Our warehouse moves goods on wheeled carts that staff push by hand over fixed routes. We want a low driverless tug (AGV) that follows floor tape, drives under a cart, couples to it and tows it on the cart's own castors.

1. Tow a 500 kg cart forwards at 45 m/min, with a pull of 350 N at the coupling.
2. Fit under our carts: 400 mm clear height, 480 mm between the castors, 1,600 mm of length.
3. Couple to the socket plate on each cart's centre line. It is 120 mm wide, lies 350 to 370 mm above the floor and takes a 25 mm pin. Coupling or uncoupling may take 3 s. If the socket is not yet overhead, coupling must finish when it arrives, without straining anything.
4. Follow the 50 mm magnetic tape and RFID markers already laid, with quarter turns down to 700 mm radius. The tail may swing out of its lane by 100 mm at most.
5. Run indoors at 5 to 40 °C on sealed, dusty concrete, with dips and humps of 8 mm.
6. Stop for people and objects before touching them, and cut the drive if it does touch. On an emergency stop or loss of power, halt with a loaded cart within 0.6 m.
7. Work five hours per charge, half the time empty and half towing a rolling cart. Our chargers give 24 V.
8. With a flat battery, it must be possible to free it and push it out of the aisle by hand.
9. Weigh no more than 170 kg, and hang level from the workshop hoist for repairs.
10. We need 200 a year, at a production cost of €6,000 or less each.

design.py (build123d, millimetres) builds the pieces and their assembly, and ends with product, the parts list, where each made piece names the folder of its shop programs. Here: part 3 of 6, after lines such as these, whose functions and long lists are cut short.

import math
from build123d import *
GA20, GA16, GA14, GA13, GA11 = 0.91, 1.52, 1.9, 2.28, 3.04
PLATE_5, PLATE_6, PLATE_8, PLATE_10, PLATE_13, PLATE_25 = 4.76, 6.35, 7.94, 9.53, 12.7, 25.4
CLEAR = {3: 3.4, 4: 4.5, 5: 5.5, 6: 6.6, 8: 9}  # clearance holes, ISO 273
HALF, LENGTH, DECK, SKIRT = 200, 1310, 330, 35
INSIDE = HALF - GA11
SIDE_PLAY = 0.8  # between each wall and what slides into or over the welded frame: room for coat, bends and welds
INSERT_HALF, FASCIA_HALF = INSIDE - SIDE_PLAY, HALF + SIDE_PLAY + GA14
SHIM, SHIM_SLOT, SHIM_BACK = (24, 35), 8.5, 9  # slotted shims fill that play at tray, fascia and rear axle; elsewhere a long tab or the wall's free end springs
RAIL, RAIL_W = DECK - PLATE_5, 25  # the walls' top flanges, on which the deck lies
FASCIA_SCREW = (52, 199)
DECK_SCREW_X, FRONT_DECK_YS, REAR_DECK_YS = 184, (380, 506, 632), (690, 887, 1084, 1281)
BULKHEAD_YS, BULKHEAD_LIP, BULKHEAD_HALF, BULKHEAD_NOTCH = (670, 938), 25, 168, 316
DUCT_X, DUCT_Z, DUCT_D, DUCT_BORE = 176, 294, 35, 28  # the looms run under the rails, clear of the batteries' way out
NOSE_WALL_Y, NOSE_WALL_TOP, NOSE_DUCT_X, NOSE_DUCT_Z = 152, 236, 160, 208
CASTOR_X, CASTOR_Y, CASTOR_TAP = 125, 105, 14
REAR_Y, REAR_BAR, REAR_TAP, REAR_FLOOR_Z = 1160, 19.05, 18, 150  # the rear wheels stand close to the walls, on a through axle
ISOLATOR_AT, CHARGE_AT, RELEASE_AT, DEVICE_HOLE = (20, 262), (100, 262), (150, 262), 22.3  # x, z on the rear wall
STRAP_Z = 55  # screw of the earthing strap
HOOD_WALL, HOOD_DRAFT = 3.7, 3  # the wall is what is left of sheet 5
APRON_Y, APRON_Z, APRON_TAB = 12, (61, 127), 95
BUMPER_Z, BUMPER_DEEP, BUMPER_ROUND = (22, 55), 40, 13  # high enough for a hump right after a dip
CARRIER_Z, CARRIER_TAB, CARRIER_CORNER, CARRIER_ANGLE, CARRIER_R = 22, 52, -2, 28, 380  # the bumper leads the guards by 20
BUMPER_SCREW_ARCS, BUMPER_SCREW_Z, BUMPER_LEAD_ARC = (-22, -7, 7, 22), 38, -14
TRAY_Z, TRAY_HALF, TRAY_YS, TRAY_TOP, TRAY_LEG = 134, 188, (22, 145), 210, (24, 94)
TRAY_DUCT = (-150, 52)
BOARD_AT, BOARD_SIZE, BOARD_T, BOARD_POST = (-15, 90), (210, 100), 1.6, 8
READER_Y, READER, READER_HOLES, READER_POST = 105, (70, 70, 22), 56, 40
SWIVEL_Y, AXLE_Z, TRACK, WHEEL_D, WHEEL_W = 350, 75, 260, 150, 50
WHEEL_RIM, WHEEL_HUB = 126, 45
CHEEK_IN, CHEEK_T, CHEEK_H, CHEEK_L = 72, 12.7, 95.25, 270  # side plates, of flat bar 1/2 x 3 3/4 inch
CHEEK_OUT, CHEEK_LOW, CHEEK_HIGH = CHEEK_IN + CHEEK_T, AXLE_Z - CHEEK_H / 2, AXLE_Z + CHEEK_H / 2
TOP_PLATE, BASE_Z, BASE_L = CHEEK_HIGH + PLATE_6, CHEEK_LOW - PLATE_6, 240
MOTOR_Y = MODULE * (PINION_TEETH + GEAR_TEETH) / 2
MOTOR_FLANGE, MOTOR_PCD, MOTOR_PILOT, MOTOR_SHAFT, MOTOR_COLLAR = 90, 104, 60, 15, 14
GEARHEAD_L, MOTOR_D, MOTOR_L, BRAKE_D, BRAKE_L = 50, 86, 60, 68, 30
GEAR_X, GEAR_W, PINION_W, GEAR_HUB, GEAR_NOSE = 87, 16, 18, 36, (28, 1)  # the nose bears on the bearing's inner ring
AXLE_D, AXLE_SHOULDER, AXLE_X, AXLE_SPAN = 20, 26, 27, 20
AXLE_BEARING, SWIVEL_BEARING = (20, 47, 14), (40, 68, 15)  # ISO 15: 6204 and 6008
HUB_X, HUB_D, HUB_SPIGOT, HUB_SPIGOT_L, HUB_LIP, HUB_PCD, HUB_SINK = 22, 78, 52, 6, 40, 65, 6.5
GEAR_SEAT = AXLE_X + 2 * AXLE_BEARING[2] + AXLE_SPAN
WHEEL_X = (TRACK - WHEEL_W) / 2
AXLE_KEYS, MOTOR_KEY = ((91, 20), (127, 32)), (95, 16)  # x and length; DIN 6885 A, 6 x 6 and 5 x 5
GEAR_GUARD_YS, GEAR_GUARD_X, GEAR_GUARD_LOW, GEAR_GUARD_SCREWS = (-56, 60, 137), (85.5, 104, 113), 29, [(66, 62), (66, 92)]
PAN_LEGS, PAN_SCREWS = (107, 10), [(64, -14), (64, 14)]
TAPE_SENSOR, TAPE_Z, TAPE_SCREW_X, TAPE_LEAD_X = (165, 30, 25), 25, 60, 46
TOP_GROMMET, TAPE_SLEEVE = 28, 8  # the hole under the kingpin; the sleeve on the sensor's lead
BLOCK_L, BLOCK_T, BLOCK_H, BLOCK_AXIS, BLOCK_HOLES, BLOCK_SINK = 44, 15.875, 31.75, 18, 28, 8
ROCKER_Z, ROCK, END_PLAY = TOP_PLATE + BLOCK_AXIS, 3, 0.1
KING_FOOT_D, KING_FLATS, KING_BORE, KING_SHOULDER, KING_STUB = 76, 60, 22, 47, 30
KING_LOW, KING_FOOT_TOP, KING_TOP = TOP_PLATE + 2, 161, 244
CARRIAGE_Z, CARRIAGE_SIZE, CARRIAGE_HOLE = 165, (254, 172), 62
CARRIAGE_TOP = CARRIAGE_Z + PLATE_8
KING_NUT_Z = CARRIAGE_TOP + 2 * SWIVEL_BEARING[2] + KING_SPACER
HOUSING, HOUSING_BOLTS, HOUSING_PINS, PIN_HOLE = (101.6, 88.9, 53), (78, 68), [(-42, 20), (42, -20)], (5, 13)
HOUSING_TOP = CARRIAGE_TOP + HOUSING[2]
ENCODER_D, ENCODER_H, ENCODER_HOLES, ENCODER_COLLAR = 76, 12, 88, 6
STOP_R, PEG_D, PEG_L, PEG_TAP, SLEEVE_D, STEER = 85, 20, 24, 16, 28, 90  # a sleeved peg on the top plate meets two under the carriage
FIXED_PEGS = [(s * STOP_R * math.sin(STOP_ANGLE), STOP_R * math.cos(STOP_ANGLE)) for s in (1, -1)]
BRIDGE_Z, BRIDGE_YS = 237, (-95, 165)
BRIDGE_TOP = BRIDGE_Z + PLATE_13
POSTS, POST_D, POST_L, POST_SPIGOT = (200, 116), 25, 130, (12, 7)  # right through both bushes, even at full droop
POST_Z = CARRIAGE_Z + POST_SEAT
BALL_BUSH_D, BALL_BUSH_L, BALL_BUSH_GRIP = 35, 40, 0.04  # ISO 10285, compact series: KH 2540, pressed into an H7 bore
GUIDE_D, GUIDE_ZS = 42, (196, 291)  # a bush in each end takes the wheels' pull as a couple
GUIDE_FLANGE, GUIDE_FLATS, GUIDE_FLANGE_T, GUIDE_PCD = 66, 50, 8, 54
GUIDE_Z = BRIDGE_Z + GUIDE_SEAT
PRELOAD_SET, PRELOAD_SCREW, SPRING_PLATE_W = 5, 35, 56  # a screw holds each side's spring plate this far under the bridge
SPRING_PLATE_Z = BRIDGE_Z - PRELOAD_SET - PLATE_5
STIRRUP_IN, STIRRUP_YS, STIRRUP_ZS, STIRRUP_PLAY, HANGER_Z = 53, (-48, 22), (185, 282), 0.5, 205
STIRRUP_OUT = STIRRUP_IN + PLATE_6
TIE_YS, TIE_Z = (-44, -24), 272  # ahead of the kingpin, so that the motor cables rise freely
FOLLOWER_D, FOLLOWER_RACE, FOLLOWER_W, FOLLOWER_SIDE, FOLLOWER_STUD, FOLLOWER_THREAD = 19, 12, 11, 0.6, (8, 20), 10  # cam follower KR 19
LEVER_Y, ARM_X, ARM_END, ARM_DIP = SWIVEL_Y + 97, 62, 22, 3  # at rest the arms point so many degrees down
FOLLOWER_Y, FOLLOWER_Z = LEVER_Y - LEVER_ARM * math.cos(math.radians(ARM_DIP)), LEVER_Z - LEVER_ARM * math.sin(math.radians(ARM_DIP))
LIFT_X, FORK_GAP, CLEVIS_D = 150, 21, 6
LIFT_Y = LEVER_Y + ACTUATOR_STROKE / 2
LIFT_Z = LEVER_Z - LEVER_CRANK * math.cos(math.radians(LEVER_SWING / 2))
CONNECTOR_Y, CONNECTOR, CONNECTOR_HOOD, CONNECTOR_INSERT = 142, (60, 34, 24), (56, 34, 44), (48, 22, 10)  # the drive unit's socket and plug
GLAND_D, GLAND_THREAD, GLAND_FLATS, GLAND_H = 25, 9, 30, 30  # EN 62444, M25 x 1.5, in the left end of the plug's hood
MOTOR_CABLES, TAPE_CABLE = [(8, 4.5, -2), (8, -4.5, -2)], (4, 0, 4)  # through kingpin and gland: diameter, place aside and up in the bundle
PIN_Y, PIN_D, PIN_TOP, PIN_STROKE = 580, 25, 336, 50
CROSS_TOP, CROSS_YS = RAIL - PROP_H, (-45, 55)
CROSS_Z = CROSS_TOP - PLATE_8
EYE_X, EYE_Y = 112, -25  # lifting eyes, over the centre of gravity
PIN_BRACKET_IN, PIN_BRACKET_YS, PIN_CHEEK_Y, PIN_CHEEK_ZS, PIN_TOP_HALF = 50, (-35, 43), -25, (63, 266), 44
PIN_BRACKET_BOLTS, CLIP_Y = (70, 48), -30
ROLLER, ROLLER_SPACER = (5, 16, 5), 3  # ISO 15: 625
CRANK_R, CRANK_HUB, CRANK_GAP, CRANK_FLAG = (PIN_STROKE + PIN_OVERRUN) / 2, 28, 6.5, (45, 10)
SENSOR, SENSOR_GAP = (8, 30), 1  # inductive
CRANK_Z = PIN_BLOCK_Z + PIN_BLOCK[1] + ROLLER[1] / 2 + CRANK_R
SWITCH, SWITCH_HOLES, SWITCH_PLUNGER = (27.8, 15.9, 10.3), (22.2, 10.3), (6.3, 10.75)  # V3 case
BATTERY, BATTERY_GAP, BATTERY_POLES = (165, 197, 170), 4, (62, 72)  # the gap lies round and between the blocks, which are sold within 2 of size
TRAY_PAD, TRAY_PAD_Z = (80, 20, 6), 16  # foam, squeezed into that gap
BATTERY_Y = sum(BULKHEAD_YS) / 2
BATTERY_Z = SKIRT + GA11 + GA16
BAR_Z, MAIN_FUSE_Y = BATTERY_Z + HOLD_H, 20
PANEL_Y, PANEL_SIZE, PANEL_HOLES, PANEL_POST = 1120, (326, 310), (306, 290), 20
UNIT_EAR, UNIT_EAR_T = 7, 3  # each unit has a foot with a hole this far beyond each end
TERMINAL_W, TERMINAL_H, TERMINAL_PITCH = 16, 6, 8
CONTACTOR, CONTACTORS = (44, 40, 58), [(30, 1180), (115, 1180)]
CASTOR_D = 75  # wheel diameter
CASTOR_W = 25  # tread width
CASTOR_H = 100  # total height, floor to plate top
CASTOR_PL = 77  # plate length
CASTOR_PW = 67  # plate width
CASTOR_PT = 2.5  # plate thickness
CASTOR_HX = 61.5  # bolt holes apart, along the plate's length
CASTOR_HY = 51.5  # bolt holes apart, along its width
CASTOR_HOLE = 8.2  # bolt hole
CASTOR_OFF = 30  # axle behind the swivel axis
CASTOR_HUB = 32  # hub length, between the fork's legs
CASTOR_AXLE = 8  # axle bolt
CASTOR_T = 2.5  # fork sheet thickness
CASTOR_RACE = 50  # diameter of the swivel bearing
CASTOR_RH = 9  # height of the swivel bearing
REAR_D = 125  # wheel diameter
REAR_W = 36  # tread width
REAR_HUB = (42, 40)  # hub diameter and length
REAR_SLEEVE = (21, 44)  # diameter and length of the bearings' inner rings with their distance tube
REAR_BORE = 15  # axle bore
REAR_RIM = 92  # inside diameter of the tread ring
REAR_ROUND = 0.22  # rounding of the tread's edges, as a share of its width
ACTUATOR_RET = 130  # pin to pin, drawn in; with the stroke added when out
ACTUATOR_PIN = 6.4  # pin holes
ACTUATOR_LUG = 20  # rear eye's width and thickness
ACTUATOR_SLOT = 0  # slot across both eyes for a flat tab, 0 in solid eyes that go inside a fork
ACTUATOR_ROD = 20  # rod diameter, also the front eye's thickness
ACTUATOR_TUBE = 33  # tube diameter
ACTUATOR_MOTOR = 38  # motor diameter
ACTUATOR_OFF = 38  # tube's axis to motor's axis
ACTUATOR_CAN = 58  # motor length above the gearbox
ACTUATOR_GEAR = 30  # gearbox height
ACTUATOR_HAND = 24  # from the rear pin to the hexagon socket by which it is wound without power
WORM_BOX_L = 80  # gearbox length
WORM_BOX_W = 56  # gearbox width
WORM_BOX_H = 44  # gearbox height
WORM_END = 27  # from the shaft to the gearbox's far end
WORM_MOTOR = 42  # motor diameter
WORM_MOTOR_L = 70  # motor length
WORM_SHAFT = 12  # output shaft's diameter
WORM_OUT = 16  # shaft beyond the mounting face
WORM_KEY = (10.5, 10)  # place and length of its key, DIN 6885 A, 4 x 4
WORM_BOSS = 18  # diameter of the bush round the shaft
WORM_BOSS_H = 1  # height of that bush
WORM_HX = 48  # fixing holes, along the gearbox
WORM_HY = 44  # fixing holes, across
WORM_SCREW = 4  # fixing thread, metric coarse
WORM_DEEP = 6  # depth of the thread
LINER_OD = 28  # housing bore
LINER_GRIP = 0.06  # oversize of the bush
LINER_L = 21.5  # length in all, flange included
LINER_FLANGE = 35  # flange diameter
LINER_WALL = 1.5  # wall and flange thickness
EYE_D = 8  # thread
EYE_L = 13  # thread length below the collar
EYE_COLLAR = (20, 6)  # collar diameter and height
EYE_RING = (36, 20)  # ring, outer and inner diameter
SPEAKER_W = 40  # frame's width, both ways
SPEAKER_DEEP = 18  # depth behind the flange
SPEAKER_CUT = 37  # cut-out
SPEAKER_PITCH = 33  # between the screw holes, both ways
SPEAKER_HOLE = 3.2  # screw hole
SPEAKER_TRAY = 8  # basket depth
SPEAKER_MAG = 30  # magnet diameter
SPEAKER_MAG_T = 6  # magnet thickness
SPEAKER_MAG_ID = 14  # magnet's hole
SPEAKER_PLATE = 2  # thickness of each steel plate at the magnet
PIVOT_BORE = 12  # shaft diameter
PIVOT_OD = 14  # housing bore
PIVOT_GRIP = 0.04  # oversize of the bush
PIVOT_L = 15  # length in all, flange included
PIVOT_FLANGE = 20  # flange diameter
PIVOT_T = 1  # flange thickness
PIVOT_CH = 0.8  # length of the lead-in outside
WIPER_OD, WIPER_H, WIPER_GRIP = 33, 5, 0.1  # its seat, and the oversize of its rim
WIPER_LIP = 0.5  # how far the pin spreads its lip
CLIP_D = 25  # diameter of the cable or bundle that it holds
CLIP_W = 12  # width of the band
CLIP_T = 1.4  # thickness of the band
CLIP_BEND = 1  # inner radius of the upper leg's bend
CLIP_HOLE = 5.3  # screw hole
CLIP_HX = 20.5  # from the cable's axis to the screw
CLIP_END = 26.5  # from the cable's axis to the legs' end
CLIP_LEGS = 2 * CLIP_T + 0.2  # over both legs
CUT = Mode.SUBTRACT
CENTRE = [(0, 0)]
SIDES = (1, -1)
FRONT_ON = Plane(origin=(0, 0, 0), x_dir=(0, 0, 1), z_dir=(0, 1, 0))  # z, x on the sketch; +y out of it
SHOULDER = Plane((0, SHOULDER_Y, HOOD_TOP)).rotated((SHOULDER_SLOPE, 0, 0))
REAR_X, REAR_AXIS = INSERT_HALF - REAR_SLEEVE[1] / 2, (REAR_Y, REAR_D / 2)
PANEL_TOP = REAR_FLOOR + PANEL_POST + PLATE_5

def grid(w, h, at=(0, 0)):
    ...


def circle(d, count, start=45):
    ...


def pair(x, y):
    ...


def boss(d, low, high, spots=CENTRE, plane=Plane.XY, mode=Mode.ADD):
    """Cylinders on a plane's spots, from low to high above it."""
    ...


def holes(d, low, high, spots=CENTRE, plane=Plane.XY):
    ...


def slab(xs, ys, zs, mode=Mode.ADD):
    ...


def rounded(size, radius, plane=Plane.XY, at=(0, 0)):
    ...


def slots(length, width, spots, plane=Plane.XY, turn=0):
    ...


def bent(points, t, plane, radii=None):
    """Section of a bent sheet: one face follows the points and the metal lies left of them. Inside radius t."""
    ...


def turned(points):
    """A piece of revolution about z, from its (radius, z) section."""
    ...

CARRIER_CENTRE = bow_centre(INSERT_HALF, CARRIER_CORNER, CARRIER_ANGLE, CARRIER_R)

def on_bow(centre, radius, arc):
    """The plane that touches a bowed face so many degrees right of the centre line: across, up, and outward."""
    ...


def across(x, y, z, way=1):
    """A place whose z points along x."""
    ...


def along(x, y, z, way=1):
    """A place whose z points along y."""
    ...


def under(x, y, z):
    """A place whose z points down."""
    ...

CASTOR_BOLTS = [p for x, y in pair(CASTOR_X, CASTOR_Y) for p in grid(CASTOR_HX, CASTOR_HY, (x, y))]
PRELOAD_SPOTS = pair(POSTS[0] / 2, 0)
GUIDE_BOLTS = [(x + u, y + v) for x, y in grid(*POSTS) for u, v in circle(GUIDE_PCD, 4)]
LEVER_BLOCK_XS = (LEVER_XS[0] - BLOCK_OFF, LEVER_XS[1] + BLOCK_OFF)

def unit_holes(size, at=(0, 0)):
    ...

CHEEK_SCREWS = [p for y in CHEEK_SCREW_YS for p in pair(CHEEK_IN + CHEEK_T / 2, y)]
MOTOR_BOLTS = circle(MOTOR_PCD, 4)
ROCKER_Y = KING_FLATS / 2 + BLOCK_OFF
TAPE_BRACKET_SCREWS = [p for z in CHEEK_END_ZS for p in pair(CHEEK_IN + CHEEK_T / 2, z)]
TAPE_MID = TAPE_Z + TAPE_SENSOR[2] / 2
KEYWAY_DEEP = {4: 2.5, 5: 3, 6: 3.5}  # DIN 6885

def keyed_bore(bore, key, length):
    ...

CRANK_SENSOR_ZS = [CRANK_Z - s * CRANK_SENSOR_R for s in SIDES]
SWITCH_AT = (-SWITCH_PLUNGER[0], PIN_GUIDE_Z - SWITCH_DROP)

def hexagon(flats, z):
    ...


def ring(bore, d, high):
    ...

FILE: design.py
def make_shim():
    """Its slot ends round the origin, and opens toward x."""
    wide, length = SHIM
    with BuildPart() as shim:
        extrude(rounded((length, wide), 2, at=(length / 2 - SHIM_BACK, 0)), SIDE_PLAY)
        extrude(slots(2 * length + SHIM_SLOT, SHIM_SLOT, [(length, 0)]), SIDE_PLAY, mode=CUT)
    return shim.part


def make_guide_bush():
    with BuildPart() as bush:
        add(ring(POST_D + 0.04, BALL_BUSH_D + BALL_BUSH_GRIP, BALL_BUSH_L))
        chamfer(bush.edges().filter_by(GeomType.CIRCLE), 0.6)
    return bush.part


def make_lift_roller_stud():
    """Its side washer bears on z = 0; the roller runs under it."""
    (d, length), race, side, low = FOLLOWER_STUD, FOLLOWER_RACE / 2, 7.5, -FOLLOWER_W - 2 * FOLLOWER_SIDE
    shank, plain = d / 2 - 0.01, length - FOLLOWER_THREAD
    with BuildPart() as stud:
        add(turned([(0, low), (side, low), (side, low + FOLLOWER_SIDE), (race, low + FOLLOWER_SIDE), (race, -FOLLOWER_SIDE), (side, -FOLLOWER_SIDE), (side, 0),
                    (shank, 0), (shank, plain), (d / 2, plain), (d / 2, length - 0.8), (d / 2 - 0.8, length), (0, length)]))
        extrude(hexagon(4, low), 4, mode=CUT)
    return stud.part


def make_lift_roller():
    with BuildPart() as roller:
        boss(FOLLOWER_D, 0.05 - FOLLOWER_SIDE - FOLLOWER_W, -0.05 - FOLLOWER_SIDE)
        chamfer(roller.edges().filter_by(GeomType.CIRCLE), 0.4)
        holes(FOLLOWER_RACE + 0.06, -2 * FOLLOWER_W, 0)
    return roller.part

def make_cable_bush():
    r = KING_BORE / 2
    return turned([(r - 1, -12), (r - 0.4, -12), (r + 0.04, -11), (r + 0.04, 0), (r + 3, 0), (r + 3, 2), (r, 2), (r - 1, 1)])


def make_drive_socket():
    with BuildPart() as socket:
        add(unit(CONNECTOR))
        extrude(rounded(CONNECTOR_INSERT, 3, Plane.XY.offset(CONNECTOR[2])), -CONNECTOR_INSERT[2], mode=CUT)
    return socket.part


GLAND_SEAT = across(-CONNECTOR_HOOD[0] / 2, 0, CONNECTOR_HOOD[2] / 2, -1)


def make_drive_plug():
    with BuildPart() as plug:
        extrude(rounded(CONNECTOR_HOOD, 4), CONNECTOR_HOOD[2])
        fillet(plug.edges().group_by(Axis.Z)[-1], 3)
        extrude(rounded([size - 0.4 for size in CONNECTOR_INSERT], 3), 0.4 - CONNECTOR_INSERT[2])
        holes(GLAND_D, -GLAND_THREAD - 1, 0, CENTRE, Plane(GLAND_SEAT))
    return plug.part


def make_plug_gland():
    """It bears on z = 0; its dome nut squeezes a rubber insert with a hole for each cable."""
    thread, dome = GLAND_D / 2, GLAND_FLATS / 2 - 1
    with BuildPart() as gland:
        add(turned([(0, -GLAND_THREAD), (thread - 1, -GLAND_THREAD), (thread, 1 - GLAND_THREAD), (thread, 0), (dome, 0), (dome, GLAND_H - 5), (dome - 3, GLAND_H), (0, GLAND_H)]))
        extrude(hexagon(GLAND_FLATS, 0), 7)
        extrude(hexagon(GLAND_FLATS, 8), 11)
        for d, u, v in [*MOTOR_CABLES, TAPE_CABLE]:
            holes(d, -GLAND_THREAD, GLAND_H, [(v, -u)])
    return gland.part


def make_eye_bolt():
    (collar, high), (outer, inner) = EYE_COLLAR, EYE_RING
    with BuildPart() as bolt:
        add(turned([(0, -EYE_L), (EYE_D / 2 - 0.8, -EYE_L), (EYE_D / 2, 0.8 - EYE_L), (EYE_D / 2, 0), (collar / 2, 0), (collar / 2, high / 2), (2, high), (0, high)]))
        with Locations(along(0, 0, outer / 2 + 0.2)):
            Torus((outer + inner) / 4, (outer - inner) / 4)
    return bolt.part


def make_drive_motor():
    """Gearhead, motor and brake; the flange lies on z = 0."""
    with BuildPart() as motor:
        extrude(rounded((MOTOR_FLANGE, MOTOR_FLANGE), 6), -GEARHEAD_L)
        boss(MOTOR_PILOT - 0.05, 0, 4)
        boss(MOTOR_D, -GEARHEAD_L - MOTOR_L, -GEARHEAD_L)
        boss(BRAKE_D, -GEARHEAD_L - MOTOR_L - BRAKE_L, -GEARHEAD_L - MOTOR_L)
        fillet(motor.edges().group_by(Axis.Z)[0], 4)
        holes(20.1, -20, 4)
        holes(6, -12, 0, MOTOR_BOLTS)
    return motor.part


MOTOR_END = MOTOR_COLLAR + PINION_W - 0.5


def make_drive_motor_shaft():
    with BuildPart() as shaft:
        boss(20, -19.9, MOTOR_COLLAR)
        boss(MOTOR_SHAFT - 0.02, 0, MOTOR_END)
        extrude(slots(MOTOR_KEY[1], 5, [(0, MOTOR_KEY[0] - CHEEK_IN)], Plane.YZ.offset(MOTOR_SHAFT / 2 - KEYWAY_DEEP[5]), 90), 5, mode=CUT)
        holes(6, MOTOR_END - 14, MOTOR_END)
    return shaft.part


def make_wheel_centre():
    hub, rim = 20, WHEEL_RIM / 2
    with BuildPart() as centre:
        add(turned([(0, 0), (hub, 0), (hub + 2, 19), (rim - 8, 19), (rim - 6, 0), (rim, 0), (rim, WHEEL_W), (rim - 6, WHEEL_W), (rim - 8, 31), (hub + 2, 31), (hub, WHEEL_HUB), (0, WHEEL_HUB)]))
        keyed_bore(AXLE_D, 6, WHEEL_W)
    return centre.part


def make_tyre():
    with BuildPart() as tyre:
        boss(WHEEL_D, 0, WHEEL_W)
        fillet(tyre.edges().filter_by(GeomType.CIRCLE), 5)
        holes(WHEEL_RIM, 0, WHEEL_W)
    return tyre.part


def make_encoder_case():
    with BuildPart() as case:
        boss(ENCODER_D, 0, ENCODER_H)
        extrude(slots(ENCODER_HOLES + 12, 14, CENTRE), 3)
        holes(40.1, 0, ENCODER_H)
        holes(CLEAR[4], 0, 3, pair(ENCODER_HOLES / 2, 0))
    return case.part


def make_encoder_rotor():
    with BuildPart() as rotor:
        add(ring(KING_STUB, 40, ENCODER_H + ENCODER_COLLAR))
        holes(4, 0, KING_STUB, [(ENCODER_H + ENCODER_COLLAR / 2, 0)], FRONT_ON)
    return rotor.part


def make_switch_body():
    """One side lies on z = 0; the plunger points along y."""
    with BuildPart() as switch:
        extrude(rounded(SWITCH, 2), SWITCH[2])
        holes(3.1, 0, SWITCH[2], [(s * SWITCH_HOLES[0] / 2, -s * SWITCH_HOLES[1] / 2) for s in SIDES])
        holes(3.1, 1.5, SWITCH[1], [(SWITCH[2] / 2, SWITCH_PLUNGER[0])], FRONT_ON)
        for x in (-4, 4):
            slab((x - 0.25, x + 0.25), (-SWITCH[1] / 2 - 8, 0), (2.75, 7.55))
    return switch.part


def make_switch_plunger():
    with BuildPart() as plunger:
        boss(3, 3.1, SWITCH_PLUNGER[1], [(SWITCH[2] / 2, SWITCH_PLUNGER[0])], FRONT_ON)
    return plunger.part


def make_cart_sensor():
    with BuildPart() as sensor:
        boss(12, -24, 34)
        extrude(hexagon(17, 0), 4)
    return sensor.part


def make_sensor():
    """Its face lies on z = 0, and looks down."""
    with BuildPart() as sensor:
        boss(SENSOR[0], 0, SENSOR[1])
        chamfer(sensor.edges().filter_by(GeomType.CIRCLE), 0.4)
    return sensor.part


def make_tape_sensor():
    """Its back lies on z = 0."""
    with BuildPart() as sensor:
        extrude(rounded((TAPE_SENSOR[0], TAPE_SENSOR[2]), 3), TAPE_SENSOR[1])
        holes(CLEAR[4], 0, TAPE_SENSOR[1], pair(TAPE_SCREW_X, 0))
        boss(TAPE_SLEEVE, -TAPE_SLEEVE, 0, [(TAPE_LEAD_X, 0)])
    return sensor.part


def make_marker_reader():
    with BuildPart() as reader:
        extrude(rounded(READER, 6), READER[2])
        holes(CLEAR[4], 0, READER[2], [(0, s * READER_HOLES / 2) for s in SIDES])
    return reader.part


def make_battery():
    with BuildPart() as battery:
        extrude(rounded(BATTERY, 6), BATTERY[2])
        fillet(battery.edges().group_by(Axis.Z)[0] + battery.edges().group_by(Axis.Z)[-1], 2.5)
        boss(16, BATTERY[2], BATTERY[2] + 6, [(BATTERY_POLES[0], s * BATTERY_POLES[1]) for s in SIDES])
    return battery.part


def make_earthing_strap():
    with BuildPart() as strap:
        extrude(bent([(-STRAP_Z, 25), (-STRAP_Z, 0), (12, 0)], 3, Plane.YZ, [15]), 12, both=True)  # its end trails on the floor
        holes(CLEAR[5], 0, 3)
    return strap.part


def unit(size, screw=4):
    """An electrical unit's case, on a foot with two holes."""
    with BuildPart() as case:
        extrude(rounded(size, 3), size[2])
        extrude(rounded((size[0] + 4 * UNIT_EAR, min(size[1], 30)), 3), UNIT_EAR_T)
        holes(CLEAR[screw], 0, UNIT_EAR_T, unit_holes(size))
    return case.part


def terminal_row(length):
    count = (length - 6) // TERMINAL_PITCH
    return [TERMINAL_PITCH * (i - (count - 1) / 2) for i in range(count)]


def end_wired(size, fins=0):
    """A unit with a terminal strip across each end, and fins or a cover between them."""
    length, width, high = size
    inner = length / 2 - TERMINAL_W - 6
    with BuildPart() as case:
        add(unit(size))
        for s in SIDES:
            slab((s * inner, s * (inner + 4)), (-width, width), (high - TERMINAL_H, high), CUT)
            holes(3.5, high - 3, high, [(s * (length / 2 - 3.5), y) for y in terminal_row(width)])
        for i in range(fins):
            y = 6 * (i - (fins - 1) / 2)
            slab((-inner, inner), (y - 2, y + 2), (high - 10, high), CUT)
    return case.part


def side_wired(size):
    """A unit with a row of screw terminals along each side of its top."""
    length, width, high = size
    with BuildPart() as case:
        add(unit(size))
        holes(3.5, high - 3, high, [(x, s * (width / 2 - 4)) for x in terminal_row(length) for s in SIDES])
    return case.part


def make_contactor():
    with BuildPart() as contactor:
        add(unit((*CONTACTOR[:2], 12)))
        boss(CONTACTOR[1], 0, CONTACTOR[2] - 8)
        boss(8, 0, CONTACTOR[2], pair(11, 0))
    return contactor.part


def make_castor_plate():
    with BuildPart() as plate:
        with Locations((0, 0, -CASTOR_PT / 2)):
            Box(CASTOR_PL, CASTOR_PW, CASTOR_PT)
        fillet(plate.edges().filter_by(Axis.Z), 2.5 * CASTOR_PT)
        with GridLocations(CASTOR_HX, CASTOR_HY, 2, 2):
            Hole(CASTOR_HOLE / 2)
        with Locations((0, 0, -CASTOR_PT)):  # upper ball race
            Cone(0.36 * CASTOR_RACE, 0.46 * CASTOR_RACE, 0.45 * CASTOR_RH, rotation=(180, 0, 0), align=(Align.CENTER, Align.CENTER, Align.MIN))
        floor = CASTOR_PT + CASTOR_RH + CASTOR_T
        with Locations((0, 0, -floor / 2 - 0.2)):  # king pin, riveted under the fork
            Cylinder(CASTOR_AXLE / 2 + 1, floor + 0.4 - CASTOR_PT)
        with Locations((0, 0, -floor - 0.2)):
            Cone(0.8 * CASTOR_AXLE + 1, 0.6 * CASTOR_AXLE, 0.3 * CASTOR_AXLE, rotation=(180, 0, 0), align=(Align.CENTER, Align.CENTER, Align.MIN))
        Cylinder(0.8 * CASTOR_AXLE, CASTOR_PT, mode=Mode.SUBTRACT)  # the pin's head lies sunk in the plate
    return plate.part


def make_castor_fork():
    top, axle = -CASTOR_PT - CASTOR_RH, CASTOR_D / 2 - CASTOR_H
    with BuildPart() as fork:
        with BuildSketch(Plane.YZ):  # bent sheet: a crown and two legs
            with Locations((0, top - CASTOR_H)):
                RectangleRounded(CASTOR_HUB + 2 * CASTOR_T, 2 * CASTOR_H, 2.5 * CASTOR_T)
                RectangleRounded(CASTOR_HUB, 2 * CASTOR_H - 2 * CASTOR_T, 1.5 * CASTOR_T, mode=Mode.SUBTRACT)
        extrude(amount=2 * CASTOR_D, both=True)
        with BuildSketch(Plane.XZ):  # outline from the side
            with Locations((-CASTOR_OFF, axle)):
                Circle(1.3 * CASTOR_AXLE)
            with Locations((0, top - CASTOR_RH / 2)):
                Rectangle(CASTOR_RACE, CASTOR_RH)
            make_hull()
        extrude(amount=CASTOR_D, both=True, mode=Mode.INTERSECT)
        with Locations((0, 0, top)):  # lower ball race
            Cone(CASTOR_RACE / 2, 0.46 * CASTOR_RACE, 0.5 * CASTOR_RH, align=(Align.CENTER, Align.CENTER, Align.MIN))
        with Locations((0, 0, top)):
            Cylinder(CASTOR_AXLE / 2 + 1.1, 3 * CASTOR_RH, mode=Mode.SUBTRACT)
        with Locations(Location((-CASTOR_OFF, 0, axle), (90, 0, 0))):
            Cylinder(CASTOR_AXLE / 2, CASTOR_HUB + 2 * CASTOR_T + 1.2 * CASTOR_AXLE)
        for side in (-1, 1):  # bolt head and nut
            with BuildSketch(Plane((-CASTOR_OFF, side * (CASTOR_HUB / 2 + CASTOR_T), axle), (1, 0, 0), (0, side, 0))):
                RegularPolygon(0.8 * CASTOR_AXLE, 6, major_radius=False)
            extrude(amount=0.6 * CASTOR_AXLE)
    return fork.part


def make_castor_wheel():
    with BuildPart() as wheel:
        with Locations(Location((-CASTOR_OFF, 0, CASTOR_D / 2 - CASTOR_H), (90, 0, 0))):
            Cylinder(CASTOR_D / 2, CASTOR_W)
        fillet(wheel.edges().filter_by(GeomType.CIRCLE), 0.16 * CASTOR_W)
        for side in (-1, 1):
            with Locations(Location((-CASTOR_OFF, side * CASTOR_W / 2, CASTOR_D / 2 - CASTOR_H), (90, 0, 0))):
                Cylinder(0.38 * CASTOR_D, 0.06 * CASTOR_W, mode=Mode.SUBTRACT)  # the rim lies in from the tread
                Cylinder(0.33 * CASTOR_D, 0.6 * CASTOR_W, mode=Mode.SUBTRACT)
        with Locations(Location((-CASTOR_OFF, 0, CASTOR_D / 2 - CASTOR_H), (90, 0, 0))):
            Cylinder(0.9 * CASTOR_AXLE + 2, CASTOR_HUB - 0.4)
            Cylinder(CASTOR_AXLE / 2 + 0.1, 2 * CASTOR_HUB, mode=Mode.SUBTRACT)
    return wheel.part


def make_rear_wheel_sleeve():
    d, length = REAR_SLEEVE
    with BuildPart() as sleeve:
        Cylinder(d / 2, length)
        Hole(REAR_BORE / 2)
    return sleeve.part


def make_rear_wheel():
    with BuildPart() as wheel:
        Cylinder(REAR_D / 2, REAR_W)
        fillet(wheel.edges().filter_by(GeomType.CIRCLE), REAR_W * REAR_ROUND)
        Hole(REAR_RIM / 2)
        Cylinder(REAR_RIM / 2, REAR_W * 0.4)  # the wheel's web, set in from the tread
        Cylinder(REAR_HUB[0] / 2, REAR_HUB[1])
        Hole(REAR_SLEEVE[0] / 2 + 0.1)
    return wheel.part


def make_actuator_housing():
    low = ACTUATOR_LUG / 2 + 4  # gearbox's underside
    top = ACTUATOR_RET - ACTUATOR_ROD / 2 - ACTUATOR_PIN / 2 - 4
    with BuildPart() as housing:
        with BuildSketch(Plane.XY.offset(low)):
            with Locations((-ACTUATOR_OFF / 2, 0)):
                SlotCenterToCenter(ACTUATOR_OFF, ACTUATOR_MOTOR + 6)
        extrude(amount=ACTUATOR_GEAR)
        fillet(housing.edges().group_by(Axis.Z)[0] + housing.edges().group_by(Axis.Z)[-1], 2.5)
        with BuildSketch(Plane.XY.offset(low + ACTUATOR_GEAR * 0.6)):
            with Locations((-ACTUATOR_OFF / 2, 0)):
                SlotCenterToCenter(ACTUATOR_OFF, ACTUATOR_MOTOR + 7)
                SlotCenterToCenter(ACTUATOR_OFF, ACTUATOR_MOTOR + 5, mode=Mode.SUBTRACT)
        extrude(amount=0.6, mode=Mode.SUBTRACT)  # gearbox joint
        with Locations((0, 0, low / 2 + 1)):
            Box(ACTUATOR_LUG, ACTUATOR_LUG, low + 2)
        with Locations(Location((0, 0, 0), (90, 0, 0))):
            Cylinder(ACTUATOR_LUG / 2, ACTUATOR_LUG)
            Cylinder(ACTUATOR_PIN / 2, 2 * ACTUATOR_LUG, mode=Mode.SUBTRACT)
        if ACTUATOR_SLOT:
            with Locations((0, 0, -2)):
                Box(2 * ACTUATOR_LUG, ACTUATOR_SLOT, ACTUATOR_LUG, mode=Mode.SUBTRACT)
        with Locations((-ACTUATOR_OFF * 0.9, 0, low - 5)):
            Cylinder(5, 12)  # cable gland
            Cylinder(2.5, 30)
        with Locations((0, 0, (low + ACTUATOR_GEAR + top) / 2)):
            Cylinder(ACTUATOR_TUBE / 2, top - low - ACTUATOR_GEAR)
        with Locations((0, 0, top - 7)):
            Cylinder(ACTUATOR_TUBE / 2 + 1.5, 14)  # end cap with the wiper
        with Locations((0, 0, low + ACTUATOR_GEAR - 2)):
            Cylinder(ACTUATOR_ROD / 2 + 0.15, ACTUATOR_RET, align=(Align.CENTER, Align.CENTER, Align.MIN), mode=Mode.SUBTRACT)
        with BuildSketch(Plane.YZ.offset(ACTUATOR_MOTOR / 2 + 3)):  # the hand drive
            with Locations((0, ACTUATOR_HAND)):
                RegularPolygon(2.5, 6, major_radius=False)
        extrude(amount=-8, mode=Mode.SUBTRACT)
    return housing.part


def make_actuator_motor():
    with BuildPart() as motor:
        with Locations((-ACTUATOR_OFF, 0, ACTUATOR_LUG / 2 + 4 + ACTUATOR_GEAR)):
            Cylinder(ACTUATOR_MOTOR / 2 - 2, ACTUATOR_CAN, align=(Align.CENTER, Align.CENTER, Align.MIN))
            fillet(motor.edges().group_by(Axis.Z)[-1], 3)
    return motor.part


def make_actuator_rod():
    with BuildPart() as rod:
        with Locations((0, 0, ACTUATOR_RET + ACTUATOR_ROD / 2)):
            Cylinder(ACTUATOR_ROD / 2, ACTUATOR_RET + ACTUATOR_ROD / 2 - ACTUATOR_LUG / 2 - 4 - ACTUATOR_GEAR, align=(Align.CENTER, Align.CENTER, Align.MAX))
        chamfer(rod.edges().group_by(Axis.Z)[-1], 2)
        with Locations(Location((0, 0, ACTUATOR_RET), (90, 0, 0))):
            Cylinder(ACTUATOR_PIN / 2, 2 * ACTUATOR_ROD, mode=Mode.SUBTRACT)
        if ACTUATOR_SLOT:
            with Locations((0, 0, ACTUATOR_RET + 2)):
                Box(2 * ACTUATOR_ROD, ACTUATOR_SLOT, ACTUATOR_ROD, mode=Mode.SUBTRACT)
    return rod.part


def make_worm_gearbox():
    mid = WORM_END - WORM_BOX_L / 2
    with BuildPart() as gearbox:
        with Locations((mid, 0, -WORM_BOX_H / 2)):
            Box(WORM_BOX_L, WORM_BOX_W, WORM_BOX_H)
        fillet(gearbox.edges().filter_by(Axis.Z), 3)
        with BuildSketch(Plane.XY.offset(-2)):
            with Locations((mid, 0)):
                RectangleRounded(WORM_BOX_L, WORM_BOX_W, 3)
                RectangleRounded(WORM_BOX_L - 0.8, WORM_BOX_W - 0.8, 2.6, mode=Mode.SUBTRACT)
        extrude(amount=-0.4, mode=Mode.SUBTRACT)  # the joint under the cover plate
        with Locations((0, 0, WORM_BOSS_H / 2)):
            Cylinder(WORM_BOSS / 2, WORM_BOSS_H)
        with Locations((0, 0, -WORM_BOX_H / 2)):
            Cylinder(WORM_SHAFT / 2 + 0.05, 2 * WORM_BOX_H, mode=Mode.SUBTRACT)
        with Locations(*[(mid + x * WORM_HX / 2, y * WORM_HY / 2, -WORM_DEEP / 2) for x in (-1, 1) for y in (-1, 1)]):
            Cylinder(WORM_SCREW / 2, WORM_DEEP, mode=Mode.SUBTRACT)
    return gearbox.part


def make_worm_motor():
    back = WORM_END - WORM_BOX_L - WORM_MOTOR_L
    with BuildPart() as motor:
        with Locations(Location((back + WORM_MOTOR_L / 2, 0, -WORM_BOX_H / 2), (0, 90, 0))):
            Cylinder(WORM_MOTOR / 2, WORM_MOTOR_L)
        fillet(motor.faces().sort_by(Axis.X)[0].edges(), 1.5)
        with Locations(Location((back - 1.2, 0, -WORM_BOX_H / 2), (0, 90, 0))):
            Cylinder(WORM_MOTOR * 0.2, 2.4)  # the rear bearing
    return motor.part


def make_worm_tags():
    back = WORM_END - WORM_BOX_L - WORM_MOTOR_L
    with BuildPart() as tags:
        with Locations((back - 4, WORM_MOTOR * 0.33, -WORM_BOX_H / 2), (back - 4, -WORM_MOTOR * 0.33, -WORM_BOX_H / 2)):
            Box(8, 0.5, 2.8)
            Cylinder(0.6, 3, rotation=(90, 0, 0), mode=Mode.SUBTRACT)
    return tags.part


def make_worm_shaft():
    with BuildPart() as shaft:
        boss(WORM_SHAFT - 0.02, -WORM_BOX_H, WORM_OUT)
        chamfer(shaft.edges().filter_by(GeomType.CIRCLE), 0.4)
        extrude(slots(WORM_KEY[1], 4, [(0, WORM_KEY[0])], Plane.XZ.offset(WORM_SHAFT / 2 - KEYWAY_DEEP[4]), 90), 4, mode=CUT)
    return shaft.part


def make_pin_bush():
    """Its flange lies on z = 0."""
    bore, r, low = PIN_D / 2, (LINER_OD + LINER_GRIP) / 2, LINER_WALL - LINER_L
    return turned([(bore, low), (r - 0.3, low), (r, low + 0.8), (r, 0), (LINER_FLANGE / 2, 0), (LINER_FLANGE / 2, LINER_WALL), (bore + 1, LINER_WALL), (bore, LINER_WALL - 1)])


def make_speaker_frame():
    a, b = SPEAKER_CUT / 2 - 1.5, min(SPEAKER_MAG / 2 + 3, SPEAKER_CUT / 2 - 2)
    with BuildPart() as frame:
        with BuildSketch(Plane.XZ):  # 0.8 mm sheet, pressed to a bowl
            with BuildLine():
                Polyline((0, -SPEAKER_TRAY), (b, -SPEAKER_TRAY), (a + 0.9, 0), (a + 0.9, 0.8), (a, 0.8), (b - 0.9, -SPEAKER_TRAY + 0.8), (0, -SPEAKER_TRAY + 0.8), close=True)
            make_face()
        revolve(axis=Axis.Z)
        with PolarLocations((a + b) / 2, 4):
            with Locations((0, 0, -SPEAKER_TRAY * 0.48)):
                Box(12, SPEAKER_CUT * 0.42, SPEAKER_TRAY * 0.5, mode=Mode.SUBTRACT)  # windows behind the cone
        with BuildSketch():
            with BuildSketch(mode=Mode.PRIVATE) as rounds:
                Circle(SPEAKER_W / 2)
                with GridLocations(SPEAKER_PITCH, SPEAKER_PITCH, 2, 2):
                    Circle(SPEAKER_HOLE)
            make_hull(rounds.sketch.edges())
            Circle(a, mode=Mode.SUBTRACT)
            with GridLocations(SPEAKER_PITCH, SPEAKER_PITCH, 2, 2):
                Circle(SPEAKER_HOLE / 2, mode=Mode.SUBTRACT)
        extrude(amount=0.8)
        with Locations((0, 0, -SPEAKER_TRAY), (0, 0, -SPEAKER_TRAY - SPEAKER_PLATE - SPEAKER_MAG_T)):
            Cylinder(SPEAKER_MAG / 2 - 1, SPEAKER_PLATE, align=(Align.CENTER, Align.CENTER, Align.MAX))
        with Locations((0, 0, -SPEAKER_TRAY)):
            Cylinder(SPEAKER_MAG_ID / 2 - 2, SPEAKER_DEEP - SPEAKER_TRAY, align=(Align.CENTER, Align.CENTER, Align.MAX))  # the pole
    return frame.part


def make_speaker_magnet():
    with BuildPart() as magnet:
        with Locations((0, 0, -SPEAKER_TRAY - SPEAKER_PLATE)):
            Cylinder(SPEAKER_MAG / 2, SPEAKER_MAG_T, align=(Align.CENTER, Align.CENTER, Align.MAX))
            Cylinder(SPEAKER_MAG_ID / 2, SPEAKER_MAG_T, align=(Align.CENTER, Align.CENTER, Align.MAX), mode=Mode.SUBTRACT)
        chamfer(magnet.edges().filter_by(GeomType.CIRCLE), 0.5)
    return magnet.part


def make_speaker_cone():
    a, c, low, roll = SPEAKER_CUT / 2 - 1.5, SPEAKER_MAG_ID / 2 - 1.4, -SPEAKER_TRAY + 2.5, 0.08 * SPEAKER_W
    with BuildPart() as cone:
        with BuildSketch(Plane.XZ):  # edge, half-round roll, cone and dust cap: one curve drawn twice, 0.4 mm apart
            with BuildLine():
                for z in (0.8, 1.2):
                    Line((a + 1.5, z), (a - 0.5, z))
                    ThreePointArc((a - 0.5, z), (a - 0.5 - roll / 2, z + 0.35 * roll), (a - 0.5 - roll, z))
                    Line((a - 0.5 - roll, z), (c, low + z))
                    ThreePointArc((c, low + z), (c / 2, low + z + 0.26 * c), (0, low + z + 0.35 * c))
                Line((a + 1.5, 0.8), (a + 1.5, 1.2))
                Line((0, low + 0.35 * c + 0.8), (0, low + 0.35 * c + 1.2))
            make_face()
        revolve(axis=Axis.Z)
        with BuildSketch(Plane.XY.offset(0.8)):  # the card ring that holds the edge down
            Circle(SPEAKER_W / 2 - 0.5)
            Circle(a + 0.5, mode=Mode.SUBTRACT)
            with GridLocations(SPEAKER_PITCH, SPEAKER_PITCH, 2, 2):
                Circle(SPEAKER_HOLE, mode=Mode.SUBTRACT)
        extrude(amount=1.2)
    return cone.part


def make_speaker_terminals():
    inner = SPEAKER_MAG / 2 - 0.9
    long = min(SPEAKER_CUT / 2 - 0.8, SPEAKER_MAG / 2 + 8) - inner  # so that the tags pass the cut-out
    with BuildPart() as terminals:
        with Locations((0, -inner, -SPEAKER_TRAY)):
            Box(10, 2.8, 1, align=(Align.CENTER, Align.MAX, Align.MAX))  # fibre board under the bowl's floor
        with Locations((-3, -inner, -SPEAKER_TRAY - 1), (3, -inner, -SPEAKER_TRAY - 1)):
            Box(2.4, long, 0.5, align=(Align.CENTER, Align.MAX, Align.MAX))
    return terminals.part


def make_pivot_bush():
    with BuildPart() as bush:
        with Locations((0, 0, PIVOT_T - PIVOT_L)):
            Cylinder((PIVOT_OD + PIVOT_GRIP) / 2, PIVOT_L, align=(Align.CENTER, Align.CENTER, Align.MIN))
        chamfer(bush.edges().filter_by(GeomType.CIRCLE).sort_by(Axis.Z)[0], PIVOT_CH, PIVOT_CH * math.tan(math.radians(30)), reference=bush.faces().filter_by(GeomType.CYLINDER)[0])
        Cylinder(PIVOT_FLANGE / 2, PIVOT_T, align=(Align.CENTER, Align.CENTER, Align.MIN))
        Cylinder(PIVOT_BORE / 2, 3 * PIVOT_L, mode=Mode.SUBTRACT)
        rims = bush.edges().filter_by(GeomType.CIRCLE)
        chamfer(rims.group_by(Axis.Z)[-1].sort_by(SortBy.RADIUS)[0], 0.3 * PIVOT_T)
        fillet(rims.group_by(Axis.Z)[-1].sort_by(SortBy.RADIUS)[-1], 0.2 * PIVOT_T)
    return bush.part


def make_wiper():
    r, rim = PIN_D / 2, (WIPER_OD + WIPER_GRIP) / 2
    return turned([(r + 1, 0), (rim - 0.4, 0), (rim, 0.6), (rim, WIPER_H), (r + 1, WIPER_H), (r - WIPER_LIP, 3), (r - WIPER_LIP, 2.4)])


def make_clip_band():
    r, b = CLIP_D / 2 + CLIP_T / 2, CLIP_BEND + CLIP_T / 2  # to the middle of the band: the loop, the upper leg's bend
    zl, zu = r + CLIP_T / 2, CLIP_LEGS - CLIP_T / 2
    fall = math.asin((zl - zu - b) / (r + b))
    xb = (r + b) * math.cos(fall)
    deg = math.degrees(fall)
    with BuildPart() as band:
        with BuildLine(Plane.XZ) as path:
            Line((CLIP_END, CLIP_T / 2), (0, CLIP_T / 2))
            CenterArc((0, zl), r, -90, -270 - deg)
            CenterArc((xb, zu + b), b, 180 - deg, 90 + deg)
            Line((xb, zu), (CLIP_END, zu))
        with BuildSketch(Plane(origin=(CLIP_END, 0, CLIP_T / 2), x_dir=(0, 1, 0), z_dir=(-1, 0, 0))):
            Rectangle(CLIP_W, CLIP_T)
        sweep(path=path.line)
        with Locations((CLIP_HX, 0)):
            Cylinder(CLIP_HOLE / 2, 10, mode=Mode.SUBTRACT)
        fillet(band.edges().filter_by(Axis.Z).group_by(Axis.X)[-1], 0.4 * CLIP_W)  # the legs' rounded ends
    return band.part


# ---- Where each copy stands


def sideways(x, y, z, x_dir):
    """A place for a flat piece that stands across x."""
    return Plane((x, y, z), x_dir=x_dir, z_dir=(1, 0, 0)).location


def wall_screws(spots, proud=0):
    return [across(s * (HALF + proud), y, z, s) for s in SIDES for y, z in spots]


def wall_nuts(spots, behind=0):
    return [across(s * (INSIDE - behind), y, z, -s) for s in SIDES for y, z in spots]


def wall_shims(y, z, way, face=INSERT_HALF):
    """On both sides, outward of a face, their slots opening up (1) or down."""
    return [sideways(x, y, z, (0, 0, way)) for x in (face, -face - SIDE_PLAY)]


def upright(x, y, facing, z=TRAY_PAD_Z):
    """A pad's place in the battery tray."""
    return Plane((x, BATTERY_Y + y, BATTERY_Z + z), x_dir=(-facing[1], facing[0]), z_dir=facing).location


def on_hood(x, v, z=0):
    return SHOULDER.location * Pos(x, v, z)


def in_hood(x, v):
    return SHOULDER.location * under(x, v, -HOOD_WALL)


def on_plate(spots):
    return [Pos(x, y, PANEL_TOP) for x, y in spots]


UNIT, PIN = Pos(0, SWIVEL_Y, 0), Pos(0, PIN_Y, 0)
HALVES = [UNIT, UNIT * Rot(0, 0, 180)]  # the drive unit's right half, and the same turned round
DUCTS = [(NOSE_DUCT_X, NOSE_WALL_Y, NOSE_DUCT_Z), (DUCT_X, BULKHEAD_YS[0], DUCT_Z), (DUCT_X, BULKHEAD_YS[1] - GA11, DUCT_Z)]
CASTORS = [Pos(x, y, CASTOR_H) * Rot(0, 0, -90) for x, y in pair(CASTOR_X, CASTOR_Y)]
REAR_WHEELS = [across(s * REAR_X, *REAR_AXIS) for s in SIDES]
AXLE_BEARINGS = [h * across(x, 0, AXLE_Z) for h in HALVES for x in (AXLE_X, GEAR_SEAT - AXLE_BEARING[2])]
MOTORS = [h * across(CHEEK_IN, MOTOR_Y, AXLE_Z) for h in HALVES]
WHEELS = [h * across(WHEEL_X, 0, AXLE_Z) for h in HALVES]
KEY_Z = AXLE_Z - AXLE_D / 2 + KEYWAY_DEEP[6]
DRIVE_FRONT = UNIT * along(0, -CHEEK_L / 2, 0, -1)
BLOCKS = [h * Pos(0, ROCKER_Y, TOP_PLATE) for h in HALVES] + [Pos(x, LEVER_Y, BRIDGE_TOP) * Rot(0, 0, 90 * s) for x, s in zip(LEVER_BLOCK_XS, SIDES)]
SWIVEL_BEARINGS = [UNIT * Pos(0, 0, z) for z in (CARRIAGE_TOP, KING_NUT_Z - SWIVEL_BEARING[2])]
FORK_XS = (LIFT_X - FORK_GAP / 2 - PLATE_5, LIFT_X + FORK_GAP / 2)
ACTUATOR = Plane((LIFT_X, LIFT_Y + ACTUATOR_RET, LIFT_Z), x_dir=(0, 0, 1), z_dir=(0, -1, 0)).location
CLEVISES = [across(FORK_XS[0], y, LIFT_Z, -1) for y in (LIFT_Y, LIFT_Y + ACTUATOR_RET)]
WORM = PIN * along(0, PIN_BRACKET_YS[1], CRANK_Z, -1)
CRANK = WORM * Pos(0, 0, CRANK_GAP) * Rot(0, 0, -90)

LIMIT_SWITCH = PIN * sideways(PIN_BRACKET_IN - SWITCH[2], *SWITCH_AT, (0, 1, 0))
BATTERIES = [Pos(0, BATTERY_Y, BATTERY_Z) * Rot(0, 0, turn) * Pos((BATTERY[0] + BATTERY_GAP) / 2, 0) for turn in (0, 180)]
MAIN_FUSE = Pos(0, BATTERY_Y + MAIN_FUSE_Y, BAR_Z + PLATE_5) * Rot(0, 0, 90)
ROLLER_SEAT = CRANK * Pos(CRANK_R, 0, PLATE_10 + ROLLER_SPACER)
CRANK_SENSORS = [PIN * along(0, PIN_BRACKET_YS[1] - CRANK_GAP + SENSOR_GAP, z) for z in CRANK_SENSOR_ZS]
FOLLOWERS = [across(s * ARM_X, FOLLOWER_Y, FOLLOWER_Z, s) for s in SIDES]
DRIVE_SOCKET = UNIT * Pos(0, CONNECTOR_Y, BRIDGE_TOP)
DRIVE_PLUG = DRIVE_SOCKET * Pos(0, 0, CONNECTOR[2])
CLIPS = [PIN * Pos(s * DUCT_X, CLIP_Y, CROSS_TOP) * Rot(0, 0, 90 + 90 * s) for s in SIDES]
ISOLATOR_FACE = along(ISOLATOR_AT[0], LENGTH, ISOLATOR_AT[1])
READER_Z = CASTOR_H - READER_POST - READER[2]
BOARD_TOP, CAP_TOP = TRAY_Z + BOARD_POST + BOARD_T, BUMPER_Z[1] + GA13
TRAY_FACE = along(0, TRAY_YS[0], 0, -1)
BUMPER_BACKS = [on_bow(CARRIER_CENTRE, CARRIER_R, arc).location for arc in BUMPER_SCREW_ARCS]

at = {
    # Frame
    "Right wall": [Pos(HALF, 0, 0)],
    "Left wall": [Pos(-HALF, 0, 0)],
    "Rail nut": [under(s * DECK_SCREW_X, y, RAIL - GA11) for s in SIDES for y in FRONT_DECK_YS + REAR_DECK_YS],
    "Fascia nut": wall_nuts([FASCIA_SCREW]),
    "Bulkhead": [Pos(0, BULKHEAD_YS[0], 0), Pos(0, BULKHEAD_YS[1], 0) * Rot(0, 0, 180)],
    "Rear wall": [Pos(0, LENGTH - GA11, 0)],
    "Nose wall": [Pos(0, NOSE_WALL_Y, 0)],
    "Castor seat": [Pos(0, 0, CASTOR_H)],
    "Nose beam": [Pos(0, APRON_Y + GA13, 0)],
    "Battery floor": [Pos(0, BATTERY_Y, SKIRT)],
    "Rear floor": [Pos(0, 0, REAR_FLOOR_Z)],
    "Floor nut": [under(x, y, REAR_FLOOR_Z) for x, y in grid(*PANEL_HOLES, (0, PANEL_Y))],
    "Bridge": [UNIT * Pos(0, 0, BRIDGE_Z)],
    "Crossmember": [PIN * Pos(0, 0, CROSS_Z)],
    "Actuator lug": [sideways(x, LIFT_Y + ACTUATOR_RET, LIFT_Z, (0, 1, 0)) for x in FORK_XS],
    "Eye bolt": [PIN * Pos(x, y, CROSS_TOP) for x, y in pair(EYE_X, EYE_Y)],
    "Grommet": [along(s * x, y, z) for x, y, z in DUCTS for s in SIDES] + [Pos(*TRAY_DUCT, TRAY_Z - GA11)],
    "Loom clip": CLIPS,
    "Clip screw": [c * Pos(CLIP_HX, 0, CLIP_LEGS) for c in CLIPS],
    "Earthing strap": [along(0, BULKHEAD_YS[1], STRAP_Z) * Rot(0, 0, 180)],
    "Strap screw": [along(0, BULKHEAD_YS[1] + 3, STRAP_Z)],
    "Strap nut": [along(0, BULKHEAD_YS[1] - GA11, STRAP_Z, -1)],
    # Castors and rear axle
    "Castor plate": [c * Rot(0, 0, 90) for c in CASTORS],
    "Castor fork": CASTORS,
    "Castor wheel": CASTORS,
    "Castor screw": [under(x, y, CASTOR_H - CASTOR_PT) for x, y in CASTOR_BOLTS],
    "Rear axle": [across(0, *REAR_AXIS)],
    "Rear wheel sleeve": REAR_WHEELS,
    "Rear wheel": REAR_WHEELS,
    "Rear axle screw": wall_screws([REAR_AXIS]),
    "Rear axle shim": wall_shims(*REAR_AXIS, 1),
    # Drive frame
    "Side plate": [h * across(CHEEK_IN, 0, AXLE_Z) for h in HALVES],
    "Hub": [h * across(HUB_X, 0, AXLE_Z) for h in HALVES],
    "Hub screw": [h * across(CHEEK_OUT - HUB_SINK, 0, AXLE_Z) * Pos(u, v) for h in HALVES for u, v in circle(HUB_PCD, 4)],
    "Axle": [h * across(AXLE_X, 0, AXLE_Z) for h in HALVES],
    "Axle bearing inner": AXLE_BEARINGS,
    "Axle bearing outer": AXLE_BEARINGS,
    "Circlip": [h * across(AXLE_X, 0, AXLE_Z, -1) for h in HALVES],
    "Drive motor": MOTORS,
    "Drive motor shaft": MOTORS,
    "Motor screw": [m * Pos(u, v, CHEEK_T) for m in MOTORS for u, v in MOTOR_BOLTS],
    "Pinion key": [m * Pos(MOTOR_SHAFT / 2 - KEYWAY_DEEP[5], 0, MOTOR_KEY[0] - CHEEK_IN) for m in MOTORS],
    "Pinion": [m * Pos(0, 0, MOTOR_COLLAR) for m in MOTORS],
    "Pinion washer": [m * Pos(0, 0, MOTOR_COLLAR + PINION_W) for m in MOTORS],
    "Pinion lock washer": [m * Pos(0, 0, MOTOR_COLLAR + PINION_W + 3) for m in MOTORS],
    "Pinion screw": [m * Pos(0, 0, MOTOR_COLLAR + PINION_W + 4.8) for m in MOTORS],
    "Gear key": [h * across(AXLE_KEYS[0][0], 0, KEY_Z) for h in HALVES],
    "Wheel key": [h * across(AXLE_KEYS[1][0], 0, KEY_Z) for h in HALVES],
    "Wheel gear": [h * across(GEAR_SEAT, 0, AXLE_Z) for h in HALVES],
    "Wheel centre": WHEELS,
    "Tyre": WHEELS,
    "Wheel washer": [w * Pos(0, 0, WHEEL_HUB) for w in WHEELS],
    "Wheel lock washer": [w * Pos(0, 0, WHEEL_HUB + 5) for w in WHEELS],
    "Wheel screw": [w * Pos(0, 0, WHEEL_HUB + 7.5) for w in WHEELS],
    "Base plate": [UNIT * Pos(0, 0, BASE_Z)],
    "Base screw": [UNIT * under(x, y, BASE_Z) for x, y in CHEEK_SCREWS],
    "Gear pan": [h * Pos(0, 0, BASE_Z) for h in HALVES],
    "Pan screw": [h * under(x, y, BASE_Z - GA16) for h in HALVES for x, y in PAN_SCREWS],
    "Top plate": [UNIT * Pos(0, 0, CHEEK_HIGH)],
    "Top screw": [UNIT * Pos(x, y, TOP_PLATE) for x, y in CHEEK_SCREWS],
    "Gear guard": [h * Pos(0, 0, TOP_PLATE) for h in HALVES],
    "Guard screw": [h * Pos(x, y, TOP_PLATE + GA16) for h in HALVES for x, y in GEAR_GUARD_SCREWS],
    "Tape bracket": [DRIVE_FRONT],
    "Tape bracket screw": [DRIVE_FRONT * Pos(x, z, PLATE_5) for x, z in TAPE_BRACKET_SCREWS],
    "Tape sensor": [DRIVE_FRONT * Pos(0, TAPE_MID, PLATE_5)],
    "Tape sensor washer": [DRIVE_FRONT * Pos(x, z, PLATE_5 + TAPE_SENSOR[1]) for x, z in pair(TAPE_SCREW_X, TAPE_MID)],
    "Tape sensor screw": [DRIVE_FRONT * Pos(x, z, PLATE_5 + TAPE_SENSOR[1] + 0.8) for x, z in pair(TAPE_SCREW_X, TAPE_MID)],
    "Top grommet": [UNIT * Pos(0, 0, CHEEK_HIGH)],
    # Rocker, swivel and suspension
    "Pivot block": BLOCKS,
    "Pivot bush": [b * along(0, -BLOCK_T / 2, BLOCK_AXIS, -1) for b in BLOCKS],
    "Block screw": [b * Pos(x, y, BLOCK_H - BLOCK_SINK) for b in BLOCKS for x, y in pair(BLOCK_HOLES / 2, 0)],
    "Kingpin": [UNIT * Pos(0, 0, KING_LOW)],
    "Trunnion": [h * along(0, KING_FLATS / 2, ROCKER_Z) for h in HALVES],
    "Swivel bearing inner": SWIVEL_BEARINGS,
    "Swivel bearing outer": SWIVEL_BEARINGS,
    "Bearing spacer": [UNIT * Pos(0, 0, CARRIAGE_TOP + SWIVEL_BEARING[2])],
    "Outer spacer": [UNIT * Pos(0, 0, CARRIAGE_TOP + SWIVEL_BEARING[2])],
    "Kingpin nut": [UNIT * Pos(0, 0, KING_NUT_Z)],
    "Cable bush": [UNIT * Pos(0, 0, KING_TOP)],
    "Swivel housing": [UNIT * Pos(0, 0, CARRIAGE_TOP)],
    "Housing pin": [UNIT * Pos(x, y, CARRIAGE_Z) for x, y in HOUSING_PINS],
    "Housing screw": [UNIT * Pos(x, y, HOUSING_TOP) for x, y in grid(*HOUSING_BOLTS)],
    "Encoder case": [UNIT * Pos(0, 0, HOUSING_TOP)],
    "Encoder rotor": [UNIT * Pos(0, 0, HOUSING_TOP)],
    "Encoder screw": [UNIT * Pos(x, y, HOUSING_TOP + 3) for x, y in pair(ENCODER_HOLES / 2, 0)],
    "Encoder set screw": [UNIT * along(0, KING_STUB / 2 + 5, HOUSING_TOP + ENCODER_H + ENCODER_COLLAR / 2)],
    "Carriage": [UNIT * Pos(0, 0, CARRIAGE_Z)],
    "Stop peg": [UNIT * Pos(0, STOP_R, TOP_PLATE)] + [UNIT * under(x, y, CARRIAGE_Z) for x, y in FIXED_PEGS],
    "Peg screw": [UNIT * under(0, STOP_R, CHEEK_HIGH)] + [UNIT * Pos(x, y, CARRIAGE_TOP) for x, y in FIXED_PEGS],
    "Peg sleeve": [UNIT * Pos(0, STOP_R, TOP_PLATE)],
    "Post": [UNIT * Pos(x, y, POST_Z) for x, y in grid(*POSTS)],
    "Post screw": [UNIT * under(x, y, CARRIAGE_Z) for x, y in grid(*POSTS)],
    "Spring seat": [UNIT * Pos(x, y, POST_Z) for x, y in grid(*POSTS)],
    "Wheel spring": [UNIT * Pos(x, y, POST_Z) for x, y in grid(*POSTS)],
    "Spring plate": [UNIT * Pos(x, y, SPRING_PLATE_Z) for x, y in PRELOAD_SPOTS],
    "Preload screw": [UNIT * Pos(x, y, BRIDGE_Z - PRELOAD_SET + PRELOAD_SCREW) for x, y in PRELOAD_SPOTS],
    "Preload nut": [UNIT * Pos(x, y, BRIDGE_TOP) for x, y in PRELOAD_SPOTS],
    "Guide housing": [UNIT * Pos(x, y, GUIDE_Z) for x, y in grid(*POSTS)],
    "Guide bush": [UNIT * end for x, y in grid(*POSTS) for end in (under(x, y, GUIDE_ZS[0] + BALL_BUSH_L), Pos(x, y, GUIDE_ZS[1] - BALL_BUSH_L))],
    "Guide screw": [UNIT * Pos(x, y, GUIDE_Z + GUIDE_FLANGE_T) for x, y in GUIDE_BOLTS],
    "Drive socket": [DRIVE_SOCKET],
    "Drive plug": [DRIVE_PLUG],
    "Plug gland": [DRIVE_PLUG * GLAND_SEAT],
    "Drive socket screw": [DRIVE_SOCKET * Pos(x, y, UNIT_EAR_T) for x, y in unit_holes(CONNECTOR)],
    # Drive lift
    "Stirrup": [sideways(x, SWIVEL_Y, 0, (0, 1, 0)) for x in (STIRRUP_IN, -STIRRUP_OUT)],
    "Stirrup tie": [UNIT * Pos(0, 0, TIE_Z)],
    "Hanger screw": [h * across(HOUSING[0] / 2, 0, HANGER_Z) for h in HALVES],
    "Lift roller stud": FOLLOWERS,
    "Lift roller": FOLLOWERS,
    "Arm washer": [f * Pos(0, 0, PLATE_10) for f in FOLLOWERS],
